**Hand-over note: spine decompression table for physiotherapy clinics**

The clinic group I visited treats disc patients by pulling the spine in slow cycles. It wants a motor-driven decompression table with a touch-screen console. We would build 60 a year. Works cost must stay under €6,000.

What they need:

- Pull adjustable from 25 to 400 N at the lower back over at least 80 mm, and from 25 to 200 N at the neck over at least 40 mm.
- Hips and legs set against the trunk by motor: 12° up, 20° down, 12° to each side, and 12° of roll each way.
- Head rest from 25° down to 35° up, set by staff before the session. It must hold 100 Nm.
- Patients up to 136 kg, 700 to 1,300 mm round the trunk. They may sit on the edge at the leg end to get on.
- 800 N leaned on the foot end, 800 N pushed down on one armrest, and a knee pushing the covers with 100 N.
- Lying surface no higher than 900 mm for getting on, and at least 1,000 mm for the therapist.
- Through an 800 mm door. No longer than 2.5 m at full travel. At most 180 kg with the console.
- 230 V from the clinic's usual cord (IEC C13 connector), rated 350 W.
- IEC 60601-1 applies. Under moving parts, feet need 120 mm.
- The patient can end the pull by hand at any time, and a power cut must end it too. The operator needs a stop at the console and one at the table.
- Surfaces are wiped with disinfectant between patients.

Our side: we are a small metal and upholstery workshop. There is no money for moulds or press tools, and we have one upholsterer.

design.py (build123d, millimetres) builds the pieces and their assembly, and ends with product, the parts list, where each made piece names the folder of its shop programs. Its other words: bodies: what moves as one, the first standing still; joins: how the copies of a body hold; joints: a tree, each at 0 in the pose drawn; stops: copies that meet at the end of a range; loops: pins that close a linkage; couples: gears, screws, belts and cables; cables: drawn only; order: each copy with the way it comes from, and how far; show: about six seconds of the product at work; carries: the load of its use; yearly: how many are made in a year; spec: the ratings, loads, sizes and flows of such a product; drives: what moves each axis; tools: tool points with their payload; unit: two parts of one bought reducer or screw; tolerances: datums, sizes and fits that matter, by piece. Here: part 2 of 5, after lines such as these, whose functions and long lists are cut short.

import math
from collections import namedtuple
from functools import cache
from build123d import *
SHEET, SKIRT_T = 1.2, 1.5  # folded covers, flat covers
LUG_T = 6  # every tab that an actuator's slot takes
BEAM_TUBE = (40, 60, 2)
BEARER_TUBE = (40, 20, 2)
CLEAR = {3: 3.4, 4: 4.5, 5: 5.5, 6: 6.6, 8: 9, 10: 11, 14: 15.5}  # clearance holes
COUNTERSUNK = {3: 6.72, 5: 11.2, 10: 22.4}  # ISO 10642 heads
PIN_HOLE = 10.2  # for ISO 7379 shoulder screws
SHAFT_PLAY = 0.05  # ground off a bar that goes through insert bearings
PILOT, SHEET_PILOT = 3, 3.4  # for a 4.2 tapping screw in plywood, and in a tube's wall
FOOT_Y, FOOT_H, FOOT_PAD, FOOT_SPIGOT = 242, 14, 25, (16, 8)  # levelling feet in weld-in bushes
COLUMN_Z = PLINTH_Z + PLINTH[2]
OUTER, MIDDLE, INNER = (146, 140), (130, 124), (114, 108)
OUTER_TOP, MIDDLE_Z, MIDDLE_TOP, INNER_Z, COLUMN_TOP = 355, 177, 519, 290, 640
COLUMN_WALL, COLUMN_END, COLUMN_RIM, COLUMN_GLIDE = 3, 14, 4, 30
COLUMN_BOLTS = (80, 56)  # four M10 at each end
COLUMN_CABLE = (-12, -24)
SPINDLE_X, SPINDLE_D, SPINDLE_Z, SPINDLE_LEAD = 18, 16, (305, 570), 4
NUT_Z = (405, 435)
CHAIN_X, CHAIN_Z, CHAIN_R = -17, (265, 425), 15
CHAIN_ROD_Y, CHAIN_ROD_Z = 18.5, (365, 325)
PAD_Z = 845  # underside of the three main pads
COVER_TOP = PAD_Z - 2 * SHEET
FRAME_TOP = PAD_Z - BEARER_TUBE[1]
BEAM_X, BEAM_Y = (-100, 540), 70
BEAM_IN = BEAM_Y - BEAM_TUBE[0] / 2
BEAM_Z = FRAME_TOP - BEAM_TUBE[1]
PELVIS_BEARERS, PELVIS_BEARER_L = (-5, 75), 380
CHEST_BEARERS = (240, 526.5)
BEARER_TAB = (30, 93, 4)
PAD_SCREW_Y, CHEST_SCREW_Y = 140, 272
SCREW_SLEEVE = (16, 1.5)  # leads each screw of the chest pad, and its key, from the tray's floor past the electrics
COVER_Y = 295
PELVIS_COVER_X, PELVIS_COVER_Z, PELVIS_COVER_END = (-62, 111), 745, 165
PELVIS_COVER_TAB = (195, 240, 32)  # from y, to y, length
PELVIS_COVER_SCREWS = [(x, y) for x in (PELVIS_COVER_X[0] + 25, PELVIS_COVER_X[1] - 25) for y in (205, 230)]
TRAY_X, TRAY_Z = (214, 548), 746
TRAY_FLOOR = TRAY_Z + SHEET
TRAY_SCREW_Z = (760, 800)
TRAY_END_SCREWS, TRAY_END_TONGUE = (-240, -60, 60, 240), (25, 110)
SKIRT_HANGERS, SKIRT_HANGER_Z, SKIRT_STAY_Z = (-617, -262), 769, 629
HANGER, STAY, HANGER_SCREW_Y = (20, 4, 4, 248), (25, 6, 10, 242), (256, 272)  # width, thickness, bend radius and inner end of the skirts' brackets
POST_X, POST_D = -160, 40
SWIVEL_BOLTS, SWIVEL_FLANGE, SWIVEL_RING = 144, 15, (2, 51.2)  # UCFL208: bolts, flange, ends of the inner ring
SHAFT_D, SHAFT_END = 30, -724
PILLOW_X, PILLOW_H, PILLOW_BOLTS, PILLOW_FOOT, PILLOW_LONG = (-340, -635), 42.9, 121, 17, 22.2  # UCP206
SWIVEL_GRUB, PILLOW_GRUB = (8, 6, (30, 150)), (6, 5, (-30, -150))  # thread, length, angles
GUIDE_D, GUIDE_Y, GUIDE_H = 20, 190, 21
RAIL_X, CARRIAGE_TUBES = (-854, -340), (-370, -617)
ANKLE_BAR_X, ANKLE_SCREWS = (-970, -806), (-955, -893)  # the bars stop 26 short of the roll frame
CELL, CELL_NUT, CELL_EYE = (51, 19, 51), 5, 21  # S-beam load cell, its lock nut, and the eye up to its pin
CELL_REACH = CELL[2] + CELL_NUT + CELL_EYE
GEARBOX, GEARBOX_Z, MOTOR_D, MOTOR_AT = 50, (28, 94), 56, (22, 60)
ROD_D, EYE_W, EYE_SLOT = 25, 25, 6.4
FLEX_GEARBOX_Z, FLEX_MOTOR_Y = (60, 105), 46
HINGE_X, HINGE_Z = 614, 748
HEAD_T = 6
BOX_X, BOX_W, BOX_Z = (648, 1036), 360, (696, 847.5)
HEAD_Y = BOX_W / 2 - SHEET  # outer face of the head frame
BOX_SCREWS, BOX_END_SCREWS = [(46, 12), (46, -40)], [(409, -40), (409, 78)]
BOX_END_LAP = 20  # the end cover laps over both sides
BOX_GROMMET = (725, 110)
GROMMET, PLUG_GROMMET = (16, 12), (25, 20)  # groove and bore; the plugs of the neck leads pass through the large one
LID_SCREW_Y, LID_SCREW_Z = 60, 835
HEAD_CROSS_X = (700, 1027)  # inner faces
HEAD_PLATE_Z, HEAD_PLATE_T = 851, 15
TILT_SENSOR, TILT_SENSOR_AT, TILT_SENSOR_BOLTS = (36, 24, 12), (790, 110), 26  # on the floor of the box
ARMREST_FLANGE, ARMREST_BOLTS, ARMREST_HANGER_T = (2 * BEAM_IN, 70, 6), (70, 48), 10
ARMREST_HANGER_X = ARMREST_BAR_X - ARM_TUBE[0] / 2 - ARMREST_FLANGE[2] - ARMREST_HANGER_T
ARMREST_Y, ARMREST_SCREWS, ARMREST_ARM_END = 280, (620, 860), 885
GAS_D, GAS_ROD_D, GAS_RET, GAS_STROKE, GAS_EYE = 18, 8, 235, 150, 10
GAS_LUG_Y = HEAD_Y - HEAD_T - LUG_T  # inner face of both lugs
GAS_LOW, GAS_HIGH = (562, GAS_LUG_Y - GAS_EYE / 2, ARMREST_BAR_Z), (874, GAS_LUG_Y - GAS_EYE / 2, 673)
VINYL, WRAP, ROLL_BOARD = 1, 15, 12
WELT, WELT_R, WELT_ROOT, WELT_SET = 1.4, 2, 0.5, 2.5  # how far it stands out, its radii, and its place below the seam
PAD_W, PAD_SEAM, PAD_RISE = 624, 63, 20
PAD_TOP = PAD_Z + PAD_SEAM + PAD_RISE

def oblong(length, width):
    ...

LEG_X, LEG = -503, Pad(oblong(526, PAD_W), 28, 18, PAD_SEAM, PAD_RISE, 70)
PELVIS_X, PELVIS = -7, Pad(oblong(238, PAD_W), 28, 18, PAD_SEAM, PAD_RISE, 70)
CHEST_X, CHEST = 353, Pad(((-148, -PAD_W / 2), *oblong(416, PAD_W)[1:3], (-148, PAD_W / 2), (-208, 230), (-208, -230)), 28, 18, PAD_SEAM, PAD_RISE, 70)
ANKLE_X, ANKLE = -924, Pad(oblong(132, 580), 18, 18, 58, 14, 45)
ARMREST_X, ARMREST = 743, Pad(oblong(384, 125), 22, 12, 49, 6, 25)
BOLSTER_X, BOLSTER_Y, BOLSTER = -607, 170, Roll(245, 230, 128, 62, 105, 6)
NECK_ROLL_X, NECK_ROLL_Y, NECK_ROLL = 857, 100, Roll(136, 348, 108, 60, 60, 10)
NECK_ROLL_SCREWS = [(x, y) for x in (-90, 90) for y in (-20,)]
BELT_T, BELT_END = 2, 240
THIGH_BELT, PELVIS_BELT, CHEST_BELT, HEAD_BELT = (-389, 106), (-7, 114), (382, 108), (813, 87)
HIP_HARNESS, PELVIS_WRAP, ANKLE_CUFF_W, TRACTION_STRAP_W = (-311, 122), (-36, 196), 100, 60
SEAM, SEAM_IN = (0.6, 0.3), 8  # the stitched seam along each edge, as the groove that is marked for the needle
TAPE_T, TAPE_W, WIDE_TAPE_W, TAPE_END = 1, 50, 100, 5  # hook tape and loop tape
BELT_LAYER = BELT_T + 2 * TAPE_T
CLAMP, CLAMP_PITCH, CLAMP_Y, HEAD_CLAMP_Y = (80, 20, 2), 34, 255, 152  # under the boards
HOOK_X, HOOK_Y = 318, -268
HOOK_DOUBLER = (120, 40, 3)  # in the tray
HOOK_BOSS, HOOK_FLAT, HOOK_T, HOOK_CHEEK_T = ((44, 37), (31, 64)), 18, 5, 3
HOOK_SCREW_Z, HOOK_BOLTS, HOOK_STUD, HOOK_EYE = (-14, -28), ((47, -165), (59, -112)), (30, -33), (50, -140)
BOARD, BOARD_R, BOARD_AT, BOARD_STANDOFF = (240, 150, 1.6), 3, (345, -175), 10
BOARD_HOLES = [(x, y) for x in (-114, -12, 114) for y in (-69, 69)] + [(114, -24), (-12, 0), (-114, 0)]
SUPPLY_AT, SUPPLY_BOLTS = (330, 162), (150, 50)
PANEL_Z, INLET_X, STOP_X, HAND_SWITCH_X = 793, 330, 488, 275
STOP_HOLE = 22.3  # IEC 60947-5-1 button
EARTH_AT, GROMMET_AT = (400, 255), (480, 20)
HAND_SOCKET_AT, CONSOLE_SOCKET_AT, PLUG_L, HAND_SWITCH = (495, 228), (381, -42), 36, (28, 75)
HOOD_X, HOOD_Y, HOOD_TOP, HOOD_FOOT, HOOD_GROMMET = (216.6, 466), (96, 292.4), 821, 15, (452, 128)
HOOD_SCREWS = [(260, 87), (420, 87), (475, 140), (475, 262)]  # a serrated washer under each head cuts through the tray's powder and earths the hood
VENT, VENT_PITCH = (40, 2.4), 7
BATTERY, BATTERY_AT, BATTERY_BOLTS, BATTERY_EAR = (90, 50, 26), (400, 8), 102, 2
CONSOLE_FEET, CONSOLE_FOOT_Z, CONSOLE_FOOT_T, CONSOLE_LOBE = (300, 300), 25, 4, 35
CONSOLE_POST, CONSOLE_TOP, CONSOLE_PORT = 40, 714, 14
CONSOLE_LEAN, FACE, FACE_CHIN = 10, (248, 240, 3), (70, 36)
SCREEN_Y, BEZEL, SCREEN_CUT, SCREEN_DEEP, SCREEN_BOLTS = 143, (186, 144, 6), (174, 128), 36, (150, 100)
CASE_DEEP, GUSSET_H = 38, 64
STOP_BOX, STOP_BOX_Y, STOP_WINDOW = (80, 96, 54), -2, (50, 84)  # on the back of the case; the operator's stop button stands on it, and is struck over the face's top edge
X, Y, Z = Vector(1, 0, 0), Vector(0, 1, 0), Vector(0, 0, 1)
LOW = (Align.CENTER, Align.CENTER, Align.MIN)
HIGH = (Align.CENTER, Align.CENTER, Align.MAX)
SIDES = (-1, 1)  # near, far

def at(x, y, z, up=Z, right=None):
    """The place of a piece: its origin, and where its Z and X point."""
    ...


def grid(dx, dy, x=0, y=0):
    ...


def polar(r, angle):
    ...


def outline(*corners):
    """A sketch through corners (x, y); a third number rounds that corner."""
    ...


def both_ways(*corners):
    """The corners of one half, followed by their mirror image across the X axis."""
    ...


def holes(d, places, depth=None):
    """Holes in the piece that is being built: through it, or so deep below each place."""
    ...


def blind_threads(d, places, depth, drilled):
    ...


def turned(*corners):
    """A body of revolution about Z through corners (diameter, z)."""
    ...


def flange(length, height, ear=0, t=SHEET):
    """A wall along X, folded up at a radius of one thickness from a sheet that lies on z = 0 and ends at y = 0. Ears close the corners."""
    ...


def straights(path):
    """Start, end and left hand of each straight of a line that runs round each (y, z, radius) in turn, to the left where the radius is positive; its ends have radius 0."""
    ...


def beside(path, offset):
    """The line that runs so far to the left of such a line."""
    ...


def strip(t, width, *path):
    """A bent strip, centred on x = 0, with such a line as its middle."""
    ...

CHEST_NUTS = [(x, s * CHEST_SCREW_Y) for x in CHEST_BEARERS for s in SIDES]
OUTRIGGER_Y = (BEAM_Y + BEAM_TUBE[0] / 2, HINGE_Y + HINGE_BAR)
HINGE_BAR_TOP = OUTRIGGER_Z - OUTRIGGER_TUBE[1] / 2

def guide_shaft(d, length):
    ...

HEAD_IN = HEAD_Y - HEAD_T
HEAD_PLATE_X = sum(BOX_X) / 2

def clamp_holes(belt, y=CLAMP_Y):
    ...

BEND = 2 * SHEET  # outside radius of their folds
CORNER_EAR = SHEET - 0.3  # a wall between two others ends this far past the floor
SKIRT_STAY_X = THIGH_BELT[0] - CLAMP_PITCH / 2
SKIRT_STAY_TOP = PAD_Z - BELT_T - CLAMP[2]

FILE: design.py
SKIRT_SCREWS = [*[(x, SKIRT_HANGER_Z) for x in SKIRT_HANGERS], (SKIRT_STAY_X, SKIRT_STAY_Z)]


def skirt_bracket(section, drop, d, screw_ys):
    """An angle under the leg pad: its upright leg lies behind the skirt, at y = 0."""
    (width, t, r, end), inside = section, COVER_Y - SKIRT_T
    with BuildPart() as piece:
        add(strip(t, width, (end - inside, -t / 2, 0), (-r - t, -r - t, -r - t / 2), (-t / 2, -drop - 10, 0)))
        holes(d, [(0, y - inside) for y in screw_ys])
        holes(4, [at(0, 0, -drop, Y)])
    return piece.part


@cache
def make_skirt_hanger():
    return skirt_bracket(HANGER, PAD_Z - SKIRT_HANGER_Z, CLEAR[4], HANGER_SCREW_Y)


@cache
def make_skirt_stay():
    return skirt_bracket(STAY, SKIRT_STAY_TOP - SKIRT_STAY_Z, CLEAR[6], [CLAMP_Y])


@cache
def make_pelvis_cover():
    """Its outer face lies on z = 0, with y up the bed's side."""
    length, height = PELVIS_COVER_X[1] - PELVIS_COVER_X[0], COVER_TOP - PELVIS_COVER_Z
    start, end, tab = PELVIS_COVER_TAB
    with BuildPart() as piece:
        Box(length - 2 * BEND, height, SHEET, align=LOW)
        for s in SIDES:
            with Locations(at(s * (length / 2 - BEND), 0, 0, Z, -Y * s)):
                add(flange(height, COVER_Y - PELVIS_COVER_END))
            with Locations(at(s * length / 2, height / 2, COVER_Y - (start + end) / 2, -X * s, Z * s)):
                add(flange(end - start, tab))
        holes(CLEAR[4], [at(x - sum(PELVIS_COVER_X) / 2, height / 2 + BEND, COVER_Y - y, Y) for x, y in PELVIS_COVER_SCREWS], SHEET)
    return piece.part


TRAY_VENTS = [(SUPPLY_AT[0] + VENT_PITCH * k, SUPPLY_AT[1] + 85) for k in range(-10, -2)]
BATTERY_SCREWS = [(BATTERY_AT[0] + s * BATTERY_BOLTS / 2, BATTERY_AT[1]) for s in SIDES]
BOARD_POSTS = [(BOARD_AT[0] + x, BOARD_AT[1] + y) for x, y in BOARD_HOLES]


@cache
def make_tray():
    """In the bed's own x and y, with its underside on z = 0."""
    length, middle, height = TRAY_X[1] - TRAY_X[0] - 2 * BEND, sum(TRAY_X) / 2, COVER_TOP - TRAY_Z
    panel = Plane((0, COVER_Y, PANEL_Z - TRAY_Z), x_dir=X, z_dir=Y)
    with BuildPart() as piece:
        with BuildSketch():
            with Locations((middle, 0)):
                Rectangle(length, 2 * (COVER_Y - BEND))
            with Locations(*TRAY_VENTS):
                SlotOverall(*VENT, rotation=90, mode=Mode.SUBTRACT)
            with Locations((ARMREST_HANGER_X + ARMREST_HANGER_T / 2, 0)):
                RectangleRounded(ARMREST_HANGER_T + 4, 2 * BEAM_IN + 4, 2, mode=Mode.SUBTRACT)
        extrude(amount=SHEET)
        for s in SIDES:
            with Locations(at(middle, s * (COVER_Y - BEND), 0, Z, X * s)):
                add(flange(length, height, BEND))
        with Locations(at(TRAY_X[0] + BEND, 0, 0, Z, Y)):
            add(flange(2 * (COVER_Y - BEND), height, CORNER_EAR))
        with Locations((TRAY_X[0], 0, BEAM_Z - 2 - TRAY_Z)):
            Box(10, 2 * (BEAM_Y + BEAM_TUBE[0] / 2 + 2), height, align=LOW, mode=Mode.SUBTRACT)  # the beams and the cables pass here
        holes(CLEAR[4], [at(x, 0, z - TRAY_Z, Y) for x in CHEST_BEARERS for z in TRAY_SCREW_Z])
        holes(CLEAR[4], [*grid(*SUPPLY_BOLTS, *SUPPLY_AT), EARTH_AT, *HOOD_SCREWS, *BATTERY_SCREWS])
        holes(4.2, BOARD_POSTS)
        holes(CLEAR[8], [(HOOK_X, HOOK_Y)])
        holes(11.5, CHEST_NUTS)  # the chest pad's screws and their key pass here
        holes(12.2, [HAND_SOCKET_AT])  # GX12
        holes(16.2, [CONSOLE_SOCKET_AT])  # GX16
        holes(PLUG_GROMMET[0], [GROMMET_AT])
        with BuildSketch(panel):
            with Locations((INLET_X, 0)):
                RectangleRounded(27.5, 47.5, 2)  # IEC 60320 C14 inlet with switch and fuse
                with GridLocations(40, 0, 2, 1):
                    Circle(CLEAR[3] / 2)
            with Locations((STOP_X, 0)):
                Circle(STOP_HOLE / 2)
        extrude(amount=-SHEET, mode=Mode.SUBTRACT)
    return piece.part


@cache
def make_tray_end():
    half, top, notch, lintel = COVER_Y - SHEET - 0.3, COVER_TOP - TRAY_Z, OUTRIGGER_Y[1] + 3, HINGE_BAR_TOP + 4 - TRAY_Z
    with BuildPart() as piece:
        with BuildSketch():
            notches = [corner for start, end in ((-notch, TRAY_END_TONGUE[0]), (TRAY_END_TONGUE[1], notch)) for corner in ((start, 0, 2), (start, lintel, 3), (end, lintel, 3), (end, 0, 2))]
            add(outline((-half, 0), *notches, (half, 0), (half, top), (-half, top)))
        extrude(amount=SHEET)
        holes(CLEAR[4], [(y, FRAME_TOP + BEARER_TUBE[1] / 2 - TRAY_Z) for y in TRAY_END_SCREWS])
    return piece.part


@cache
def make_mains_hood():
    """In the bed's own x and y, with its feet on z = 0. The tray's walls close its other two sides."""
    (x0, x1), (y0, y1), height = HOOD_X, HOOD_Y, HOOD_TOP - TRAY_FLOOR
    length, width = x1 - BEND - x0, y1 - BEND - y0
    x, y = x0 + length / 2, y1 - width / 2
    with BuildPart() as piece:
        with Locations((x, y, height)):
            Box(length, width, SHEET, align=HIGH)
        for top, foot, long, ear in ((at(x, y0 + BEND, height, -Z), at(x, y0 - SHEET, 0), length, BEND), (at(x1 - BEND, y, height, -Z, Y), at(x1 + SHEET, y, 0, Z, Y), width, CORNER_EAR)):
            with Locations(top):
                add(flange(long, height - BEND, ear))
            with Locations(foot):
                add(flange(long, 2 * BEND))
                Box(long, HOOD_FOOT, SHEET, align=(Align.CENTER, Align.MAX, Align.MIN))
        split(bisect_by=Plane.YZ.offset(x0))
        split(bisect_by=Plane.XZ.offset(-y1))
        with BuildSketch(Plane.XY.offset(height)):
            with Locations((CHEST_BEARERS[0], COVER_Y - SHEET - BEARER_TAB[2] / 2)):
                Rectangle(BEARER_TAB[0] + 2, BEARER_TAB[2] + 2)
            with Locations((CHEST_BEARERS[0], CHEST_SCREW_Y)):
                Circle(SCREW_SLEEVE[0] / 2 + 1)
            with Locations(HOOD_GROMMET):
                Circle(GROMMET[0] / 2)
        extrude(amount=-SHEET, mode=Mode.SUBTRACT)
        with BuildSketch(Plane.XZ.offset(-y0)):
            with Locations((SUPPLY_AT[0] - 15, height / 2)), GridLocations(VENT_PITCH, 0, 20, 1):
                SlotOverall(*VENT, rotation=90)
        extrude(amount=-SHEET, mode=Mode.SUBTRACT)
        holes(CLEAR[4], HOOD_SCREWS)
    return piece.part


NECK_MOTOR_AT = (HEAD_CROSS_X[0] + CELL_REACH + MOTOR_AT[1], -MOTOR_AT[0])
TILT_SENSOR_SCREWS = [(TILT_SENSOR_AT[0] + s * TILT_SENSOR_BOLTS / 2, TILT_SENSOR_AT[1]) for s in SIDES]
BOX_MID_Z = sum(BOX_Z) / 2


@cache
def make_head_box():
    length, width, height = BOX_X[1] - BOX_X[0] - 2 * BEND, BOX_W - 2 * BEND, BOX_Z[1] - BOX_Z[0]
    with BuildPart() as piece:
        Box(length, width, SHEET, align=LOW)
        for s in SIDES:
            with Locations(at(0, s * width / 2, 0, Z, X * s)):
                add(flange(length, height, BEND))
        with Locations(at(-length / 2, 0, 0, Z, Y)):
            add(flange(width, height, CORNER_EAR))
        split(bisect_by=Plane.YZ.offset(length / 2), keep=Keep.BOTTOM)  # the end cover closes it here
        with Locations(*[(-length / 2 - BEND, s * (HEAD_Y - 3.5), 22) for s in SIDES]):
            Box(10, 7, height, align=LOW, mode=Mode.SUBTRACT)  # the tongues of the head frame pass here
        holes(CLEAR[3], [at(HINGE_X + x - HEAD_PLATE_X, 0, HINGE_Z + z - BOX_Z[0], Y) for x, z in BOX_SCREWS + BOX_END_SCREWS])
        holes(CLEAR[3], [(x - HEAD_PLATE_X, y) for x, y in TILT_SENSOR_SCREWS])
        holes(MOTOR_D + 6, [(NECK_MOTOR_AT[0] - HEAD_PLATE_X, NECK_MOTOR_AT[1])])
        holes(PLUG_GROMMET[0], [(BOX_GROMMET[0] - HEAD_PLATE_X, BOX_GROMMET[1])])
        with BuildSketch():
            with Locations((GAS_HIGH[0] - HEAD_PLATE_X, GAS_LUG_Y + LUG_T / 2)):
                RectangleRounded(38, LUG_T + 2, 1)  # the gas spring's lug passes here
        extrude(amount=SHEET, mode=Mode.SUBTRACT)
    return piece.part


@cache
def make_head_box_end():
    """Its outer face lies on z = 0, with y down the box."""
    width, height = BOX_W + 2 * SHEET - 2 * BEND, BOX_Z[1] - BOX_Z[0]
    with BuildPart() as piece:
        Box(width, height, SHEET, align=LOW)
        for s in SIDES:
            with Locations(at(s * width / 2, 0, 0, Z, -Y * s)):
                add(flange(height, BOX_END_LAP))
        holes(CLEAR[3], [at(0, BOX_MID_Z - HINGE_Z - z, BOX_X[1] - HINGE_X - x, X) for x, z in BOX_END_SCREWS])
    return piece.part


@cache
def make_head_box_lid():
    """Keeps fingers out of the box while the head plate is drawn away. Its top lies on z = 0, with y toward the cross plate."""
    width, depth = 2 * (HEAD_IN - 0.5), HEAD_CROSS_X[0] - HEAD_T - BEND - BOX_X[0] - SHEET - 0.8
    with BuildPart() as piece:
        Box(width, depth, SHEET, align=(Align.CENTER, Align.MAX, Align.MIN))
        add(flange(2 * LID_SCREW_Y + 60, 20))  # it stays clear of the supports' screws
        holes(CLEAR[4], [at(s * LID_SCREW_Y, BEND, BOX_Z[1] - LID_SCREW_Z, Y) for s in SIDES], SHEET)
    return piece.part


# ---------------------------------------------------------------- Harness hook
@cache
def make_hook_doubler():
    with BuildPart() as piece:
        with BuildSketch():
            RectangleRounded(*HOOK_DOUBLER[:2], 5)
        extrude(amount=HOOK_DOUBLER[2])
        holes(CLEAR[8], [(0, 0)])
    return piece.part


@cache
def make_hook_boss():
    (wide, step), (narrow, end) = HOOK_BOSS
    with BuildPart() as piece:
        add(turned((0, 0), (wide, 0), (wide, 5 - step), (wide - 6, -step), (narrow, -step), (narrow, 3 - end), (narrow - 6, -end), (0, -end)))
        with Locations((0, HOOK_FLAT + 10, 0)):
            Box(wide, 20, end, align=HIGH, mode=Mode.SUBTRACT)  # seat of the link
        blind_threads(8, [(0, 0)], 17, 20.5)
        blind_threads(5, [at(0, HOOK_FLAT, z, Y) for z in HOOK_SCREW_Z], 9, 11.5)
    return piece.part


@cache
def make_hook_link():
    with BuildPart() as piece:
        with BuildSketch():
            add(outline((-14, -5, 4), (-22, -40, 8), (-47, -50, 4), (-27, -70, 20), (-19, -108, 60), (4, -147, 80), (36, -181, 10), (70, -165, 15), (68, -104, 10), (49, -88, 30), (24, -69, 20), (18, -48, 3), (45, -47, 13), (45, -19, 13), (14, -19, 3), (14, -5, 4)))
            add(outline((-8, -80, 2), (7, -115, 20), (31, -137, 2), (43, -108, 2), (25, -100, 20), (3, -80, 4)), mode=Mode.SUBTRACT)
        extrude(amount=HOOK_T)
        holes(CLEAR[5], [(0, z) for z in HOOK_SCREW_Z])
        holes(CLEAR[6], [*HOOK_BOLTS, HOOK_STUD])
    return piece.part


@cache
def make_hook_cheek():
    with BuildPart() as piece:
        with BuildSketch():
            with Locations((60, -150)):
                Circle(29)
            add(outline((31, -141), (51, -98, 3), (76, -107, 3), (84, -136), (60, -150)))
        extrude(amount=HOOK_CHEEK_T)
        holes(CLEAR[6], HOOK_BOLTS)
        holes(5.5, [HOOK_EYE])
    return piece.part


# ---------------------------------------------------------------- Console
CONSOLE_POST_Z = CONSOLE_FOOT_Z + CONSOLE_FOOT_T
CONSOLE_PORTS = grid(2 * CONSOLE_PORT, 2 * CONSOLE_PORT)
FACE_BEND = (4 - CONSOLE_POST / 2, 2 * FACE[2])  # centre of the fold over the post's front edge
FACE_UP = Vector(0, *reversed(polar(1, CONSOLE_LEAN)))
FACE_OUT = X.cross(FACE_UP)
FACE_PLANE = Plane(Vector(0, *FACE_BEND) + FACE_OUT * 2 * FACE[2], x_dir=X, z_dir=FACE_OUT)
PANEL_BAY, FACE_GROMMET = (0, -25), (0, 4)


@cache
def make_console_foot():
    reach = [size / 2 for size in CONSOLE_FEET]
    with BuildPart() as piece:
        with BuildSketch():
            with BuildLine():  # a lobe at each foot, and a hollow side between two lobes
                lobe = CenterArc(reach, CONSOLE_LOBE, -20, 130)
                TangentArc(lobe @ 1, (-(lobe @ 1).X, (lobe @ 1).Y), tangent=lobe % 1)
                TangentArc(lobe @ 0, ((lobe @ 0).X, -(lobe @ 0).Y), tangent=-(lobe % 0))
                mirror(about=Plane.XZ)
                mirror(about=Plane.YZ)
            make_face()
        extrude(amount=CONSOLE_FOOT_T)
        holes(CLEAR[6], CONSOLE_PORTS)
        holes(GROMMET[0], [(0, 0)])
    return piece.part


def post_section():
    """The extrusion's outline, with a V groove down each face, and its hole: the cable way."""
    half = CONSOLE_POST / 2
    side = [(-half + 1.5, -half), (-1, -half), (0, 1 - half), (1, -half), (half - 1.5, -half)]
    rim = [(x * c - y * s, x * s + y * c) for c, s in ((1, 0), (0, 1), (-1, 0), (0, -1)) for x, y in side]
    way = [(x * c - y * s, x * s + y * c) for c, s in ((1, 0), (0, 1), (-1, 0), (0, -1)) for x, y in ((-9, -9), (-9, 2.5 - half), (9, 2.5 - half))]
    return rim, way


@cache
def make_console_post():
    rim, way = post_section()
    length = CONSOLE_TOP - CONSOLE_POST_Z
    with BuildPart() as piece:
        with BuildSketch():
            Polygon(*rim, align=None)
            Polygon(*way, align=None, mode=Mode.SUBTRACT)
        extrude(amount=length)
        blind_threads(6, [at(x, y, 0, -Z) for x, y in CONSOLE_PORTS] + [(x, y, length) for x, y in CONSOLE_PORTS if y > 0], 18, 22)
    return piece.part


@cache
def make_console_face():
    (width, height, t), (chin, rise) = FACE, FACE_CHIN
    start = FACE_PLANE.origin - FACE_OUT * t / 2 + FACE_UP * 2
    with BuildPart() as piece:
        with BuildSketch(FACE_PLANE):
            add(outline((-chin / 2, 0), (chin / 2, 0), (width / 2, rise, 10), (width / 2, height, 12), (-width / 2, height, 12), (-width / 2, rise, 10)))
            with Locations((0, SCREEN_Y)):
                RectangleRounded(*SCREEN_CUT, 2, mode=Mode.SUBTRACT)
        extrude(amount=-t)
        add(strip(t, CONSOLE_POST, (start.Y, start.Z, 0), (*FACE_BEND, 1.5 * t), (CONSOLE_POST / 2 + 2, t / 2, 0)))
        holes(CLEAR[6], [(x, y, t) for x, y in CONSOLE_PORTS if y > 0], t)
        holes(GROMMET[0], [(*FACE_GROMMET, t)], t)
    return piece.part


@cache
def make_console_gusset():
    """Ties the face to its foot on the post, one on each side."""
    low = FACE_PLANE.origin - FACE_OUT * FACE[2]
    high, back = low + FACE_UP * GUSSET_H, CONSOLE_POST / 2 + 2
    with BuildPart() as piece:
        with BuildSketch():
            add(outline((FACE_BEND[0], 0), (back, 0), (back, 10, 6), (high.Y + 5, high.Z, 2), (high.Y, high.Z), (low.Y, low.Z)))
        extrude(amount=FACE[2])
    return piece.part


@cache
def make_console_case():
    length, width = SCREEN_CUT[0] + 14 - 2 * BEND, SCREEN_CUT[1] + 14 - 2 * BEND
    with BuildPart() as piece:
        Box(length, width, SHEET, align=LOW)
        for s in SIDES:
            with Locations(at(0, s * width / 2, 0, Z, X * s)):
                add(flange(length, CASE_DEEP, BEND))
            with Locations(at(s * length / 2, 0, 0, Z, -Y * s)):
                add(flange(width, CASE_DEEP, CORNER_EAR))
        holes(CLEAR[4], grid(*SCREEN_BOLTS))
        with BuildSketch():
            with Locations((0, STOP_BOX_Y)):
                RectangleRounded(*STOP_WINDOW, 6)  # the way into the stop box
        extrude(amount=SHEET, mode=Mode.SUBTRACT)
    return piece.part


@cache
def make_console_stop_box():
    """Its back lies on z = 0."""
    length, width, depth = STOP_BOX[0] - 2 * BEND, STOP_BOX[1] - 2 * BEND, STOP_BOX[2]
    with BuildPart() as piece:
        Box(length, width, SHEET, align=LOW)
        for s in SIDES:
            with Locations(at(0, s * width / 2, 0, Z, X * s)):
                add(flange(length, depth, BEND))
            with Locations(at(s * length / 2, 0, 0, Z, -Y * s)):
                add(flange(width, depth, CORNER_EAR))
        for s, d in ((1, STOP_HOLE), (-1, GROMMET[0])):
            holes(d, [at(0, s * STOP_BOX[1] / 2, depth / 2, Y * s)], SHEET)
    return piece.part


@cache
def make_controller_board():
    with BuildPart() as piece:
        with BuildSketch():
            RectangleRounded(*BOARD[:2], BOARD_R)
        extrude(amount=BOARD[2])
        holes(3.2, BOARD_HOLES)
    return piece.part


# ---------------------------------------------------------------- Upholstery: plywood, foam, and a vinyl cover that wraps under the board
def inset_corners(corners, inset):
    """The corners of a convex outline, with every side set in."""
    out = []
    for k, corner in enumerate(corners):
        a, b, c = Vector(corners[k - 1]), Vector(corner), Vector(corners[(k + 1) % len(corners)])
        m, n = Z.cross(b - a).normalized(), Z.cross(c - b).normalized()
        out.append(b + (m + n) * (inset / (1 + m.dot(n))))
    return [(p.X, p.Y) for p in out]


def plan(corners, inset, r):
    with BuildSketch() as sketch:
        Polygon(*inset_corners(corners, inset), align=None)
        fillet(sketch.vertices(), r)
    return sketch.sketch


@cache
def cushion(pad, inset, start):
    """A pad's body from the height start up, set in by inset: upright sides to the seam, then the crown."""
    with BuildPart() as body:
        for turn in (0, 30, 50, 65, 78, 90):
            run, rise = polar(1, turn)
            with BuildSketch(Plane.XY.offset(pad.seam + (pad.rise - inset) * rise)):
                add(plan(pad.corners, inset + (pad.run - inset) * (1 - run), pad.r - inset))
        loft()
        with BuildSketch(Plane.XY.offset(start)):
            add(plan(pad.corners, inset, pad.r - inset))
        extrude(amount=pad.seam - start)
    return body.part


def welt(inset, path, place):
    """The bead of a seam along this path; place has its X outward and its Y across the seam."""
    centre = Vector(WELT - WELT_R, 0)
    root = Vector(WELT_ROOT, math.sqrt((WELT_R + WELT_ROOT) ** 2 - (WELT_ROOT - centre.X) ** 2))
    flank = centre + (root - centre).normalized() * (WELT_R - inset)
    with BuildPart() as bead:
        with BuildSketch(place.shift_origin(place.origin - place.x_dir * 0.05)):
            with BuildLine():
                for s in SIDES:
                    TangentArc((-inset, s * root.Y), (flank.X, s * flank.Y), tangent=(0, -s))
                ThreePointArc((flank.X, -flank.Y), (WELT - inset, 0), flank)
                Polyline((-inset, -root.Y), (-2 * VINYL, -root.Y), (-2 * VINYL, root.Y), (-inset, root.Y))
            make_face()
        sweep(path=path)
    return bead.part


@cache
def pad_skin(pad, inset):
    """The outside (inset 0) or inside (inset VINYL) of a pad's cover, with the welt of its seam."""
    path = (Pos(0, 0, pad.seam - WELT_SET) * plan(pad.corners, 0, pad.r)).wire()
    with BuildPart() as skin:
        add(cushion(pad, inset, inset))
        add(welt(inset, path, Plane(path @ 0, x_dir=(path % 0).cross(Z), z_dir=-(path % 0))))
    return skin.part


def pad_cover(pad):
    with BuildPart() as piece:
        add(pad_skin(pad, 0))
        fillet(piece.edges().group_by(Axis.Z)[0], VINYL)
        add(pad_skin(pad, VINYL), mode=Mode.SUBTRACT)
        with BuildSketch():
            add(plan(pad.corners, WRAP, max(pad.r - WRAP, 3)))
        extrude(amount=VINYL, mode=Mode.SUBTRACT)
    return piece.part


def pad_foam(pad):
    with BuildPart() as piece:
        add(cushion(pad, VINYL, pad.board))
    return piece.part


def board(corners, r, thickness, tee_nuts=(), pilots=()):
    """A pad's board, with a shallow rebate under its rim for the cover's wrap."""
    with BuildPart() as piece:
        with BuildSketch(Plane.XY.offset(VINYL)):
            add(plan(corners, VINYL, r - VINYL))
        extrude(amount=thickness - VINYL)
        with BuildSketch():
            add(plan(corners, WRAP + 0.5, max(r - WRAP, 3)))
        extrude(amount=VINYL)
        if tee_nuts:
            holes(8, tee_nuts)
        if pilots:
            holes(PILOT, pilots)
    return piece.part


def pad_board(pad, centre, tee_nuts, pilots=()):
    return board(pad.corners, pad.r, pad.board, [(x - centre, y) for x, y in tee_nuts], [(x - centre, y) for x, y in pilots])


LEG_NUTS = [(x, s * PAD_SCREW_Y) for x in CARRIAGE_TUBES for s in SIDES]
PELVIS_NUTS = [(x, s * PAD_SCREW_Y) for x in PELVIS_BEARERS for s in SIDES]
ANKLE_NUTS = [(x, s * GUIDE_Y) for x in ANKLE_SCREWS for s in SIDES]
ARMREST_NUTS = [(x, 0) for x in ARMREST_SCREWS]
STRAP_CLAMP_X = LEG_X + LEG.corners[0][0] + PAD_W / 2 - CLAMP_Y
STRAP_NUTS = [(STRAP_CLAMP_X, s * CLAMP_PITCH / 2) for s in SIDES]
LEG_PILOTS = [(x, s * y) for s in SIDES for x in SKIRT_HANGERS for y in HANGER_SCREW_Y]
PELVIS_PILOTS = [(x, s * y) for s in SIDES for x, y in PELVIS_COVER_SCREWS]


@cache
def make_leg_board():
    return pad_board(LEG, LEG_X, LEG_NUTS + clamp_holes(THIGH_BELT) + STRAP_NUTS, LEG_PILOTS)


@cache
def make_leg_foam():
    return pad_foam(LEG)


@cache
def make_leg_vinyl():
    return pad_cover(LEG)


@cache
def make_pelvis_board():
    return pad_board(PELVIS, PELVIS_X, PELVIS_NUTS + clamp_holes(PELVIS_BELT), PELVIS_PILOTS)


@cache
def make_pelvis_foam():
    return pad_foam(PELVIS)


@cache
def make_pelvis_vinyl():
    return pad_cover(PELVIS)


@cache
def make_chest_board():
    return pad_board(CHEST, CHEST_X, CHEST_NUTS + clamp_holes(CHEST_BELT))


@cache
def make_chest_foam():
    return pad_foam(CHEST)


@cache
def make_chest_vinyl():
    return pad_cover(CHEST)


@cache
def make_ankle_board():
    return pad_board(ANKLE, ANKLE_X, ANKLE_NUTS)


@cache
def make_ankle_foam():
    return pad_foam(ANKLE)


@cache
def make_ankle_vinyl():
    return pad_cover(ANKLE)


@cache
def make_armrest_board():
    return pad_board(ARMREST, ARMREST_X, ARMREST_NUTS)


@cache
def make_armrest_foam():
    return pad_foam(ARMREST)


@cache
def make_armrest_vinyl():
    return pad_cover(ARMREST)


def arch(roll, inset, start):
    """The end view of a bolster or roll, from the height start up."""
    half, top = roll.width / 2 - inset, roll.height - inset
    return outline((-half, start), (half, start), (half, top, roll.right - inset), (-half, top, roll.left - inset))

@cache
def roll_skin(roll, inset):
    """The outside (inset 0) or inside (inset VINYL) of its cover, along Y: the wrap, a welt at each end, and the rounded end panels."""
    seam = roll.length / 2 - roll.edge - WELT_SET
    path = Wire((Plane.XZ * arch(roll, 0, -roll.edge)).edges().sort_by(Axis.Z)[1:])
    with BuildPart() as skin:
        with BuildSketch(Plane.XZ):
            add(arch(roll, inset, -2 * roll.edge))
        extrude(amount=roll.length / 2 - inset, both=True)
        fillet(skin.edges().filter_by(Axis.Y, reverse=True).filter_by(lambda edge: edge.center().Z > 0), roll.edge - inset)
        with Locations((0, -seam, 0), (0, seam, 0)):
            add(welt(inset, path, Plane(path @ 0, x_dir=X * (path @ 0).X)))
        split(bisect_by=Plane.XY.offset(inset))
    return skin.part


def roll_cover(roll):
    with BuildPart() as piece:
        add(roll_skin(roll, 0))
        add(roll_skin(roll, VINYL), mode=Mode.SUBTRACT)
        with BuildSketch():
            add(plan(oblong(roll.width, roll.length), WRAP, 3))
        extrude(amount=VINYL, mode=Mode.SUBTRACT)
    return piece.part


def roll_foam(roll):
    with BuildPart() as piece:
        with BuildSketch(Plane.XZ):
            add(arch(roll, VINYL, ROLL_BOARD))
        extrude(amount=roll.length / 2 - roll.edge, both=True)  # wadding fills the rounded ends
    return piece.part


@cache
def make_bolster_board():
    return board(oblong(BOLSTER.width, BOLSTER.length), BOLSTER.edge, ROLL_BOARD)


@cache
def make_bolster_foam():
    return roll_foam(BOLSTER)


@cache
def make_bolster_vinyl():
    return roll_cover(BOLSTER)


@cache
def make_neck_roll_board():
    return board(oblong(NECK_ROLL.width, NECK_ROLL.length), NECK_ROLL.edge, ROLL_BOARD, [(y, x) for x, y in NECK_ROLL_SCREWS])


@cache
def make_neck_roll_foam():
    return roll_foam(NECK_ROLL)


@cache
def make_neck_roll_vinyl():
    return roll_cover(NECK_ROLL)


# ---------------------------------------------------------------- Belts
# They lie slack, one half on the other, and are long enough to close over the patient. Each closes by hook tape on loop tape:
# at 8 N a cm2, a lap of 150 holds 600 N on the narrow tape and 1200 N on the wide one, and peels off by hand
TAIL, MID = 12, BELT_T / 2  # past the clamp's screws; the middle line of a belt that lies on z = 0


def belting(width, path, outside):
    """A strip with a seam along each edge of its outer face, which lies to the left (1) or the right (-1) of its path."""
    with BuildPart() as band:
        add(strip(BELT_T, width, *path))
        with Locations(*[(s * (width / 2 - SEAM_IN), 0, 0) for s in SIDES]):
            add(strip(2 * SEAM[1], SEAM[0], *beside(path, outside * MID)), mode=Mode.SUBTRACT)
    return band.part


def belt(width, path):
    """Half a belt on the near side: its tail is clamped under z = 0."""
    with BuildPart() as piece:
        add(belting(width, path, 1))
        holes(CLEAR[6], [(s * CLAMP_PITCH / 2, path[0][0] - TAIL, 0) for s in SIDES], BELT_T)
    return piece.part


def pad_path(end, lift=0, edge=-PAD_W / 2):
    """Round the edge of a main pad and across it to y = end; the upper half is lifted by the lower one."""
    top, flat = PAD_SEAM + PAD_RISE + MID + lift, 74 if lift else 64
    return (edge + PAD_W / 2 - CLAMP_Y + TAIL, -MID, 0), (edge + 2, 3.5, -4.5), (edge + 10, PAD_SEAM, -12.5), (edge + flat, top - 160, -160), (end, top, 0)


def head_path(lift=0):
    """Half the head strap: over one roll, down between the two, and round the other to its flank. Over a head of 155 x 195 the two tapes lap by 200."""
    edge, level = -BOX_W / 2, HEAD_PLATE_T + NECK_ROLL.height - NECK_ROLL.left
    flank, r = NECK_ROLL.width / 2 - NECK_ROLL.left, NECK_ROLL.left + 1.2 + lift
    near, far = ([(s * NECK_ROLL_Y + k * flank, level, -r) for k in SIDES] for s in SIDES)
    tip = Vector(far[1][:2]) + Vector(polar(r + 0.8, 8))
    return (TAIL - HEAD_CLAMP_Y, -MID, 0), (edge + 2, 3.5, -4.5), (edge + 3.5, HEAD_PLATE_T, -6), *near, (0, level + 106, 60 - lift), *far, (tip.X, tip.Y, 0)


def wrap_path(tips, folds, r):
    """Two wings that lie folded back over their base, the near one under the far one."""
    big = r + BELT_LAYER / 2
    return (tips[0], MID + 2 * r, 0), (folds[0], MID + r, r), (folds[1], MID + big, big), (tips[1], MID + 2 * big, 0)


LOWER_PATH, THIGH_FLAP_PATH, CHEST_FLAP_PATH = pad_path(BELT_END), pad_path(190, BELT_LAYER), pad_path(BELT_END, BELT_LAYER)
HEAD_PATH, HEAD_FLAP_PATH = head_path(), head_path(BELT_LAYER + 0.2)
CORSET_PATH = (130, MID + 6, 0), (-70, MID + 407, -400), (-292, MID + 15, 15), (284, MID + 24, 24), (-20, MID + 418, -400), (-200, MID + 29, 0)  # closes round 600 to 1450
CORSET_TIP_X = -40
LINING_Y = 100  # corset and harness are lined with loop tape from here, under the patient, to their far tip; the hook tape covers the outside of the near wing
HARNESS_PATH = (*wrap_path((270, 0), (-166, 279), 4)[:3], (110, MID + 15, -3), (275, MID + 21, 3), (105, MID - 276, 300), (-155, MID + 12, 0))  # the far wing lies in a pleat; closes round 600 to 1530
HARNESS_Z = PAD_TOP + BELT_LAYER + BELT_T
CUFF_PATH = wrap_path((-30, 30), (-195, 195), 9)


@cache
def make_thigh_belt():
    return belt(THIGH_BELT[1], LOWER_PATH)


@cache
def make_thigh_belt_flap():
    return belt(THIGH_BELT[1], THIGH_FLAP_PATH)


@cache
def make_chest_belt():
    return belt(CHEST_BELT[1], LOWER_PATH)


@cache
def make_chest_belt_flap():
    return belt(CHEST_BELT[1], CHEST_FLAP_PATH)


@cache
def make_pelvis_belt():
    return belt(PELVIS_BELT[1], pad_path(-120))


@cache
def make_head_belt():
    return belt(HEAD_BELT[1], HEAD_PATH)


@cache
def make_head_belt_flap():
    return belt(HEAD_BELT[1], HEAD_FLAP_PATH)


@cache
def make_traction_strap():
    """From its clamp round the foot end of the leg pad, between the bolsters and over the thigh belt, on to the base of the hip harness."""
    low, high = PAD_TOP - PAD_Z + MID, HARNESS_Z + BELT_T - PAD_Z + MID
    belt_edge, end = THIGH_BELT[0] - THIGH_BELT[1] / 2 - LEG_X, HIP_HARNESS[0] + HIP_HARNESS[1] / 2 - LEG_X - TAPE_END
    return belt(TRACTION_STRAP_W, (*pad_path(0, edge=LEG.corners[0][0])[:-1], (belt_edge - 80, low + 100, 100), (belt_edge - 5, high - 100, -100), (end, high, 0)))


@cache
def make_hip_harness():
    return belting(HIP_HARNESS[1], HARNESS_PATH, -1)


@cache
def make_pelvis_wrap():
    """The wide corset, sewn on the pelvis belts; both wings lie folded back, the far one on top."""
    half = PELVIS_WRAP[1] / 2
    with BuildPart() as taper:  # the upper wing narrows to its tip
        with BuildSketch():
            Polygon((half + 1, 250), (half, 250), (25, -60), (CORSET_TIP_X + TAPE_W / 2, -210), (half + 1, -210), align=None)
            Polygon((-half - 1, 250), (-half - 1, -210), (CORSET_TIP_X - TAPE_W / 2, -210), (-half, -60), (-half, 250), align=None)
        extrude(amount=60)
        with BuildSketch(Plane.YZ):
            Polygon((-210, 26), (-20, 14), (250, 14), (250, 60), (-210, 60), align=None)
        extrude(amount=2 * half, both=True, mode=Mode.INTERSECT)
    with BuildPart() as piece:
        add(belting(2 * half, CORSET_PATH, -1))
        add(taper.part, mode=Mode.SUBTRACT)
    return piece.part


@cache
def make_ankle_cuff():
    return belting(ANKLE_CUFF_W, CUFF_PATH, -1)


@cache
def make_tape(path, side, width, first, last, length=None, from_y=None):
    """Hook or loop tape on the left (1) or right (-1) of a belt, from its straight first to its straight last; or only so long before its tip, or from that y on."""
    (start, after, _), (before, end, _) = straights(path)[first], straights(path)[last]
    end -= (end - before).normalized() * TAPE_END
    skip = TAPE_END if from_y is None else from_y - start.X
    start = end - (end - before).normalized() * length if length else start + (after - start).normalized() * skip
    return strip(TAPE_T, width, *beside(((start.X, start.Y, 0), *path[first + 1:last + 1], (end.X, end.Y, 0)), side * (BELT_T + TAPE_T) / 2))


@cache
def make_belt_clamp():
    with BuildPart() as piece:
        with BuildSketch():
            RectangleRounded(*CLAMP[:2], 5)
        extrude(amount=CLAMP[2])
        holes(CLEAR[6], [(s * CLAMP_PITCH / 2, 0) for s in SIDES])
    return piece.part


# ---------------------------------------------------------------- Bought: screws, nuts and pins
HEXAGON = {3: (5.5, 2.4), 4: (7, 3.2), 6: (10, 5.2), 8: (13, 6.8), 10: (16, 8.4), 12: (18, 10.8), 14: (21, 12.8), 16: (24, 14.8), 24: (36, 21.5)}  # across flats, height of a nut
BOLT_HEAD = {12: 7.5, 14: 8.8}
CAP_HEAD = {3: 5.5, 4: 7, 5: 8.5, 6: 10, 8: 13, 10: 16}
SHOULDER = {10: (8, 13, 16, 7), 20: (16, 22, 30, 14)}  # thread and its length, head and its height
BUTTON_HEAD = {3: 5.7, 4: 7.6, 6: 10.5}


def hexagon(flats, z, height, mode=Mode.ADD):
    with BuildSketch(Plane.XY.offset(z)) as sketch:
        RegularPolygon(flats / 2, 6, major_radius=False)
    extrude(sketch.sketch, amount=height, mode=mode)


def shank(d, length):
    return (0, -length), (d - 1, -length), (d, 0.5 - length)


@cache
def make_cap_screw(d, length):
    with BuildPart() as screw:
        add(turned(*shank(d, length), (d, 0), (CAP_HEAD[d], 0), (CAP_HEAD[d], 0.9 * d), (0.9 * CAP_HEAD[d], d), (0, d)))
        hexagon(0.8 * d, d, -0.55 * d, Mode.SUBTRACT)
    return screw.part


@cache
def make_button_screw(d, length):
    head = BUTTON_HEAD[d]
    with BuildPart() as screw:
        with BuildSketch(Plane.XZ):
            with BuildLine():
                Polyline((0.4 * d, 0.55 * d), (0, 0.55 * d), *[(x / 2, z) for x, z in (*shank(d, length), (d, 0), (head, 0), (head, 0.08 * d))])
                RadiusArc((head / 2, 0.08 * d), (0.4 * d, 0.55 * d), -0.6 * head)
            make_face()
        revolve(axis=Axis.Z)
        hexagon(0.62 * d, 0.55 * d, -0.35 * d, Mode.SUBTRACT)
    return screw.part


@cache
def make_countersunk_screw(d, length):
    with BuildPart() as screw:
        add(turned(*shank(d, length), (d, (d - COUNTERSUNK[d]) / 2), (COUNTERSUNK[d], 0), (0, 0)))
        hexagon(0.6 * d, 0, -0.44 * d, Mode.SUBTRACT)
    return screw.part


@cache
def make_hexagon_bolt(d, length):
    with BuildPart() as screw:
        add(turned(*shank(d, length), (d, 0), (0, 0)))
        hexagon(HEXAGON[d][0], 0, BOLT_HEAD[d])
    return screw.part


@cache
def make_set_screw(d, length):
    with BuildPart() as screw:
        add(turned(*shank(d, length), (d, 0), (0, 0)))
        hexagon(d / 2, 0, -0.4 * d, Mode.SUBTRACT)
    return screw.part


@cache
def make_tapping_screw(length):
    with BuildPart() as screw:
        add(turned((0, -length), (0.8, -length), (4.2, 3.4 - length), (4.2, 0), (8, 0), (8, 2), (5.2, 3.5), (0, 3.5)))
        with Locations((0, 0, 3.5)):
            Box(4, 0.9, 3, mode=Mode.SUBTRACT)
            Box(0.9, 4, 3, mode=Mode.SUBTRACT)
    return screw.part


@cache
def make_shoulder_screw(d, length):
    """ISO 7379: the shoulder ends on z = 0."""
    thread, long, head, high = SHOULDER[d]
    with BuildPart() as screw:
        add(turned(*shank(thread, long), (thread, -2), (0.78 * thread, -2), (0.78 * thread, 0), (d - 0.03, 0), (d - 0.03, length), (head, length), (head, length + high - 0.6), (head - 1.2, length + high), (0, length + high)))
        hexagon(d / 2, length + high, -0.6 * high, Mode.SUBTRACT)
    return screw.part


@cache
def make_dowel(d, length):
    return turned((0, 0), (d - 1.6, 0), (d, 0.8), (d, length - 0.8), (d - 1.6, length), (0, length))


@cache
def make_nut(d, height=None, collar=0):
    flats, height = HEXAGON[d][0], height or HEXAGON[d][1]
    with BuildPart() as nut:
        hexagon(flats, 0, height)
        if collar:  # the nylon insert
            add(turned((0, height), (0.94 * flats, height), (0.8 * flats, height + collar), (0, height + collar)))
        holes(d, [(0, 0)])
    return nut.part


@cache
def make_washer(bore, outside, t):
    return turned((bore, 0), (outside, 0), (outside, t), (bore, t))


@cache
def make_tee_nut():
    return turned((6, -10.7), (7.4, -10.7), (8, -10), (8, 0), (19, 0), (19, 1.3), (6, 1.3))


@cache
def make_weld_stud():
    return turned((0, 0), (7.5, 0), (7.5, 0.75), (7, 1), (5.34, 1), (5.34, 2), (6, 2), (6, 11.4), (4.8, 12), (0, 12))


@cache
def make_standoff():
    return turned((3, 0), (4.2, 0), (4.2, BOARD_STANDOFF), (3, BOARD_STANDOFF))


# ---------------------------------------------------------------- Bought: feet, plugs, bearings and guides
@cache
def make_tube_plug(section, head, skirt=17):
    width, height, wall = section
    with BuildPart() as plug:
        with BuildSketch():
            RectangleRounded(width, height, 2 * wall)
        extrude(amount=head)
        fillet(plug.faces().sort_by(Axis.Z)[-1].edges(), 2)
        with BuildSketch():
            RectangleRounded(width - 2 * wall + 0.08, height - 2 * wall + 0.08, wall + 0.04)  # its ribs stand tight
            RectangleRounded(width - 4 * wall, height - 4 * wall, 1, mode=Mode.SUBTRACT)
        extrude(amount=-skirt)
    return plug.part


@cache
def make_foot_stud():
    return turned((0, 3 - FOOT_H), (10, 3 - FOOT_H), (10, 29), (8, 30), (0, 30))


@cache
def make_foot_base():
    with BuildPart() as base:
        add(turned((0, -FOOT_H), (29, -FOOT_H), (30, 0.5 - FOOT_H), (30, -11), (26, -9), (20, -7), (0, -7)))
        hexagon(17, 0, -7)
        holes(10, [(0, 0)], FOOT_H - 3)
    return base.part


@cache
def make_rubber_foot():
    return turned((0, -CONSOLE_FOOT_Z), (29, -CONSOLE_FOOT_Z), (32, 2 - CONSOLE_FOOT_Z), (38, 0), (8, 0), (8, -2), (6, -2), (6, -14), (0, -14))


@cache
def make_flanged_bush(bore, outside, length, rim, t):
    return turned((bore, t - length), (outside - 1, t - length), (outside, t - length + 1), (outside, 0), (rim, 0), (rim, t), (bore, t))


def insert_outer_ring(seat, width, rim):
    with BuildPart() as ring:
        Sphere(seat / 2)
        Cylinder(seat, width, mode=Mode.INTERSECT)
        Cylinder(rim / 2 + 0.05, width, mode=Mode.SUBTRACT)
        with Locations((0, 0, -width / 2), (0, 0, width / 2)):
            Cylinder(0.2 * rim + 0.3 * seat, 2.4, mode=Mode.SUBTRACT)  # the seals lie a little deep
    return ring.part


def grub_screws(bore, end, grub):
    """The places of the two grub screws in a bearing's inner ring, with their tips on the shaft."""
    d, length, turns = grub
    return [at(*polar((bore - SHAFT_PLAY) / 2 + length, turn), end - d, Vector(polar(1, turn)), Z) for turn in turns]


def insert_inner_ring(bore, rim, start, end, grub):
    with BuildPart() as ring:
        add(turned((bore + 1, start), (rim - 1, start), (rim, start + 0.5), (rim, end - 0.5), (rim - 1, end), (bore + 1, end), (bore, end - 0.5), (bore, start + 0.5)))
        holes(grub[0], grub_screws(bore, end, grub), grub[1] + 1)
    return ring.part


@cache
def make_swivel_housing():
    with BuildPart() as housing:
        with BuildSketch():
            Circle(50)
            add(outline(*both_ways((SWIVEL_BOLTS / 2 + 32, 0.01), (24, 44), (-24, 44), (-SWIVEL_BOLTS / 2 - 32, 0.01))))
            Circle(SWIVEL_BOLTS / 2 + 15.5, mode=Mode.INTERSECT)
        extrude(amount=SWIVEL_FLANGE)
        with Locations((0, 0, SWIVEL_FLANGE)):
            Cone(48, 46, 21, align=LOW)
        with Locations(at(0, 0, 26, Vector(polar(1, -50)), Z)):
            Cylinder(3, 54, align=LOW)  # grease nipple
        with Locations((0, 0, 21)):
            Sphere(40.05, mode=Mode.SUBTRACT)
        Cylinder(43, 21, mode=Mode.SUBTRACT)
        holes(16, [(s * SWIVEL_BOLTS / 2, 0) for s in SIDES])
    return housing.part


@cache
def make_swivel_outer_ring():
    with BuildPart() as ring:
        with Locations((0, 0, 21)):
            add(insert_outer_ring(80, 21, 51.8))
    return ring.part


@cache
def make_swivel_inner_ring():
    return insert_inner_ring(POST_D, 51.8, *SWIVEL_RING, SWIVEL_GRUB)


@cache
def make_pillow_housing():
    """Its shaft runs along Z, and its foot lies toward +Y."""
    with BuildPart() as housing:
        with BuildSketch(Plane.XZ.offset(-PILLOW_H)):
            RectangleRounded(165, 48, 14)
        extrude(amount=PILLOW_FOOT)
        with BuildSketch():
            Circle(41)
            Polygon((-41, 0), (41, 0), (45, 34), (-45, 34), align=None)
        extrude(amount=15.5, both=True)
        with Locations(at(0, 0, 0, Vector(polar(1, -40)), Z)):
            Cylinder(3, 48, align=LOW)  # grease nipple
        Sphere(31.1, mode=Mode.SUBTRACT)
        with BuildSketch(Plane.XZ.offset(-PILLOW_H)):
            with GridLocations(PILLOW_BOLTS, 0, 2, 1):
                SlotOverall(21, 17)
        extrude(amount=PILLOW_FOOT, mode=Mode.SUBTRACT)
    return housing.part


@cache
def make_pillow_outer_ring():
    return insert_outer_ring(62, 19, 39.7)


@cache
def make_pillow_inner_ring():
    return insert_inner_ring(SHAFT_D, 39.7, -15.9, PILLOW_LONG, PILLOW_GRUB)


@cache
def make_ball_bush(d, centre, width, length, height, bolts, thread):
    """A housed linear ball bush: its seat lies on z = 0, and its shaft runs along X."""
    with BuildPart() as block:
        with BuildSketch(Plane.YZ):
            Polygon((-width / 2, 0), (width / 2, 0), (width / 2, 0.85 * height), (0.27 * width, 0.85 * height), (0.2 * width, height), (-0.2 * width, height), (-0.27 * width, 0.85 * height), (-width / 2, 0.85 * height), align=None)
        extrude(amount=length / 2, both=True)
        holes(d + 0.04, [at(0, 0, centre, X)])
        holes(1.6 * d, [at(s * length / 2, 0, centre, X * s) for s in SIDES], 3)
        holes(thread - 0.8, grid(*bolts))
        holes(thread, [at(x, y, 0, -Z) for x, y in grid(*bolts)], 12)
    return block.part


@cache
def make_shaft_support(d, bolts, t, length, boss, hole):
    """A flanged, slit shaft support: its flange lies on z = 0."""
    with BuildPart() as support:
        with BuildSketch():
            SlotCenterToCenter(bolts, 2 * hole)
            Circle(boss / 2)
            Rectangle(0.7 * boss, 0.68 * boss, align=(Align.CENTER, Align.MIN))
        extrude(amount=t)
        with BuildSketch():
            Circle(boss / 2)
            Rectangle(0.7 * boss, 0.68 * boss, align=(Align.CENTER, Align.MIN))
        extrude(amount=length)
        holes(d, [(0, 0)])
        holes(hole, [(s * bolts / 2, 0) for s in SIDES])
        Box(1.2, boss, length, align=(Align.CENTER, Align.MIN, Align.MIN), mode=Mode.SUBTRACT)
        with Locations(at(0.35 * boss, 0.54 * boss, (t + length) / 2, X)):
            Cylinder(0.12 * boss, 0.7 * boss, align=HIGH)  # the screw across the slit
            Cylinder(0.125 * boss, 3, align=LOW)
    return support.part


@cache
def make_plunger_body():
    with BuildPart() as body:
        add(turned((0, -26), (14, -26), (16, -25), (16, 0), (0, 0)))
        hexagon(19, 0, 8)
        holes(10.06, [(0, 0)])
    return body.part


@cache
def make_plunger_pin():
    with BuildPart() as plunger:
        add(turned((0, -34), (8.4, -34), (9.97, -33.2), (9.97, 8.3), (19, 8.3), (20, 18), (31, 25), (31, 37), (0, 37)))
        fillet(plunger.edges().group_by(Axis.Z)[-1], 8)
    return plunger.part


def gas_spring_eye():
    """Round the origin, with its pin along Y and its stem toward +Z."""
    with BuildPart() as eye:
        with Locations(at(0, 0, 0, Y)):
            Cylinder(9, GAS_EYE - 0.4)
        Box(14, GAS_EYE - 0.4, 20, align=LOW)
        holes(PIN_HOLE, [at(0, 0, 0, Y)])
    return eye.part


@cache
def make_gas_spring():
    end = GAS_RET - 25
    with BuildPart() as spring:
        add(gas_spring_eye())
        add(turned((0, 20), (GAS_D - 3, 20), (GAS_D, 22), (GAS_D, end - 2), (GAS_D - 3, end), (0, end)))
        holes(GAS_ROD_D + 0.1, [(0, 0, end)], end - 28)
    return spring.part


@cache
def make_gas_spring_rod():
    with BuildPart() as rod:
        add(turned((0, 30), (GAS_ROD_D, 30), (GAS_ROD_D, GAS_RET - 20), (0, GAS_RET - 20)))
        with Locations(at(0, 0, GAS_RET, -Z)):
            add(gas_spring_eye())
    return rod.part


# ---------------------------------------------------------------- Bought: the lifting column
def column_tube(size, length):
    with BuildPart() as stage:
        with BuildSketch():
            RectangleRounded(*size, 4)
            RectangleRounded(size[0] - 2 * COLUMN_WALL, size[1] - 2 * COLUMN_WALL, 1, mode=Mode.SUBTRACT)
            with Locations(*grid(60, size[1]), *grid(size[0], 60)):
                Rectangle(1.2, 1.2, rotation=45, mode=Mode.SUBTRACT)
        extrude(amount=length)
    return stage.part


def column_ring(outside, inside, height):
    with BuildPart() as ring:
        with BuildSketch():
            RectangleRounded(*outside, 4)
            RectangleRounded(*inside, 4, mode=Mode.SUBTRACT)
        extrude(amount=height)
    return ring.part


def grown(size, by):
    return size[0] + by, size[1] + by


@cache
def make_column_outer_tube():
    with BuildPart() as stage:
        add(column_tube(OUTER, OUTER_TOP - COLUMN_RIM - COLUMN_Z))
        Box(*grown(OUTER, -4), COLUMN_END, align=LOW)
        holes(10, grid(*COLUMN_BOLTS))
    return stage.part


@cache
def make_column_middle_tube():
    with BuildPart() as stage:
        add(column_tube(MIDDLE, MIDDLE_TOP - COLUMN_RIM - MIDDLE_Z))
        Box(*grown(MIDDLE, -4), 6, align=LOW)
        with Locations((-4, 0, 0)):
            Box(12, 28, NUT_Z[1] - MIDDLE_Z, align=LOW)  # the carrier of the nut and the chain wheels
        holes(8, [(CHAIN_X, -CHAIN_ROD_Y)])
    return stage.part


@cache
def make_column_inner_tube():
    length = COLUMN_TOP - INNER_Z
    with BuildPart() as stage:
        add(column_tube(INNER, length))
        with Locations((0, 0, length)):
            Box(*grown(INNER, -4), COLUMN_END, align=HIGH)
        holes(10, grid(*COLUMN_BOLTS))
        holes(14, [COLUMN_CABLE])
    return stage.part


@cache
def make_column_rim(outer, inner):
    return column_ring(outer, grown(inner, 0.6), COLUMN_RIM)


@cache
def make_column_glide(outer, inner):
    return column_ring(grown(outer, -2 * COLUMN_WALL - 0.2), inner, COLUMN_GLIDE)


@cache
def make_column_motor():
    """The worm housing, with the spindle's bearing and wrap-spring brake, and the motor that lies across it."""
    height = COLUMN_TOP - COLUMN_END - SPINDLE_Z[1]
    with BuildPart() as motor:
        with Locations((SPINDLE_X, 0, 0)):
            Cylinder(26, height, align=LOW)
        with Locations(at(SPINDLE_X + 22, -25, 24, X)):
            Cylinder(13, 45, align=HIGH)
            with Locations((0, 0, -35)):
                Cylinder(23, 56, align=HIGH)
        with Locations((SPINDLE_X, 0, 0)):
            add(turned((0, 0), (12.1, 0), (12.1, 16.9), (36.4, 16.9), (36.4, 31.1), (0, 31.1)), mode=Mode.SUBTRACT)
    return motor.part


@cache
def make_column_spindle():
    end = SPINDLE_Z[0] - SPINDLE_Z[1]
    return turned((0, end), (SPINDLE_D - 3, end), (SPINDLE_D, end + 2), (SPINDLE_D, -0.1), (12, -0.1), (12, 17), (36, 17), (36, 31), (0, 31))  # with its worm wheel


@cache
def make_column_nut():
    with BuildPart() as nut:
        Box(32, 28, NUT_Z[1] - NUT_Z[0], align=LOW)
        holes(SPINDLE_D + 0.1, [(0, 0)])
    return nut.part


@cache
def make_column_chain():
    span = CHAIN_Z[1] - CHAIN_Z[0]
    with BuildPart() as chain:
        with BuildSketch(Plane.YZ):
            with Locations((0, span / 2)):
                SlotCenterToCenter(span, 2 * CHAIN_R, rotation=90)
                SlotCenterToCenter(span, 2 * CHAIN_R - 10, rotation=90, mode=Mode.SUBTRACT)
            with Locations((0, 0), (0, span)):
                Circle(CHAIN_R - 3)  # its two wheels
        extrude(amount=3, both=True)
        with Locations(at(0, 0, 0, X), at(0, 0, span, X)):
            Cylinder(4, 7, align=LOW)
    return chain.part


@cache
def make_column_rod(length):
    return guide_shaft(6, length)


@cache
def make_column_limit_board():
    with BuildPart() as strip_board:
        Box(20, 1.6, 190, align=LOW)
        with Locations((0, -0.8, 15), (0, -0.8, 175)):
            Box(10, 7, 20, align=(Align.CENTER, Align.MAX, Align.CENTER))  # the two limit switches
    return strip_board.part


# ---------------------------------------------------------------- Bought: actuators, along Z from the rear pin
def slotted_eye(height):
    """The rear eye under a gearbox that starts at that height, with its pin along Y."""
    with BuildPart() as eye:
        Box(EYE_W, EYE_W, height, align=LOW)
        with Locations(at(0, 0, 0, Y)):
            Cylinder(EYE_W / 2, EYE_W)
        holes(PIN_HOLE, [at(0, 0, 0, Y)])
        Box(2 * EYE_W, EYE_SLOT, 32, mode=Mode.SUBTRACT)
    return eye.part


def rod_end():
    """A rod end round the origin, with its pin along Y and its stem toward +Z."""
    with BuildPart() as eye:
        with Locations(at(0, 0, 0, Y)):
            Cylinder(15, 12)
        with Locations((0, 0, 12)):
            Cylinder(5.5, GEARBOX_Z[0] - 12, align=LOW)
        hexagon(17, GEARBOX_Z[0], -6)
        Sphere(11.03, mode=Mode.SUBTRACT)
    return eye.part


REAR_GLAND = at(42, -MOTOR_AT[0], MOTOR_AT[1] - MOTOR_D / 2 - 8, -Z)  # where the cables leave
BACK_GLAND = at(-4, -MOTOR_AT[0] - 11, MOTOR_AT[1] + 16)
FLEX_GLAND = at(34, FLEX_MOTOR_Y, sum(FLEX_GEARBOX_Z) / 2, X)
CELL_GLAND = at(CELL[0] / 2 + 6, 0, CELL[2] / 2, X)
TILT_GLAND = at(-TILT_SENSOR[0] / 2 - 5, 0, TILT_SENSOR[2] / 2, -X)
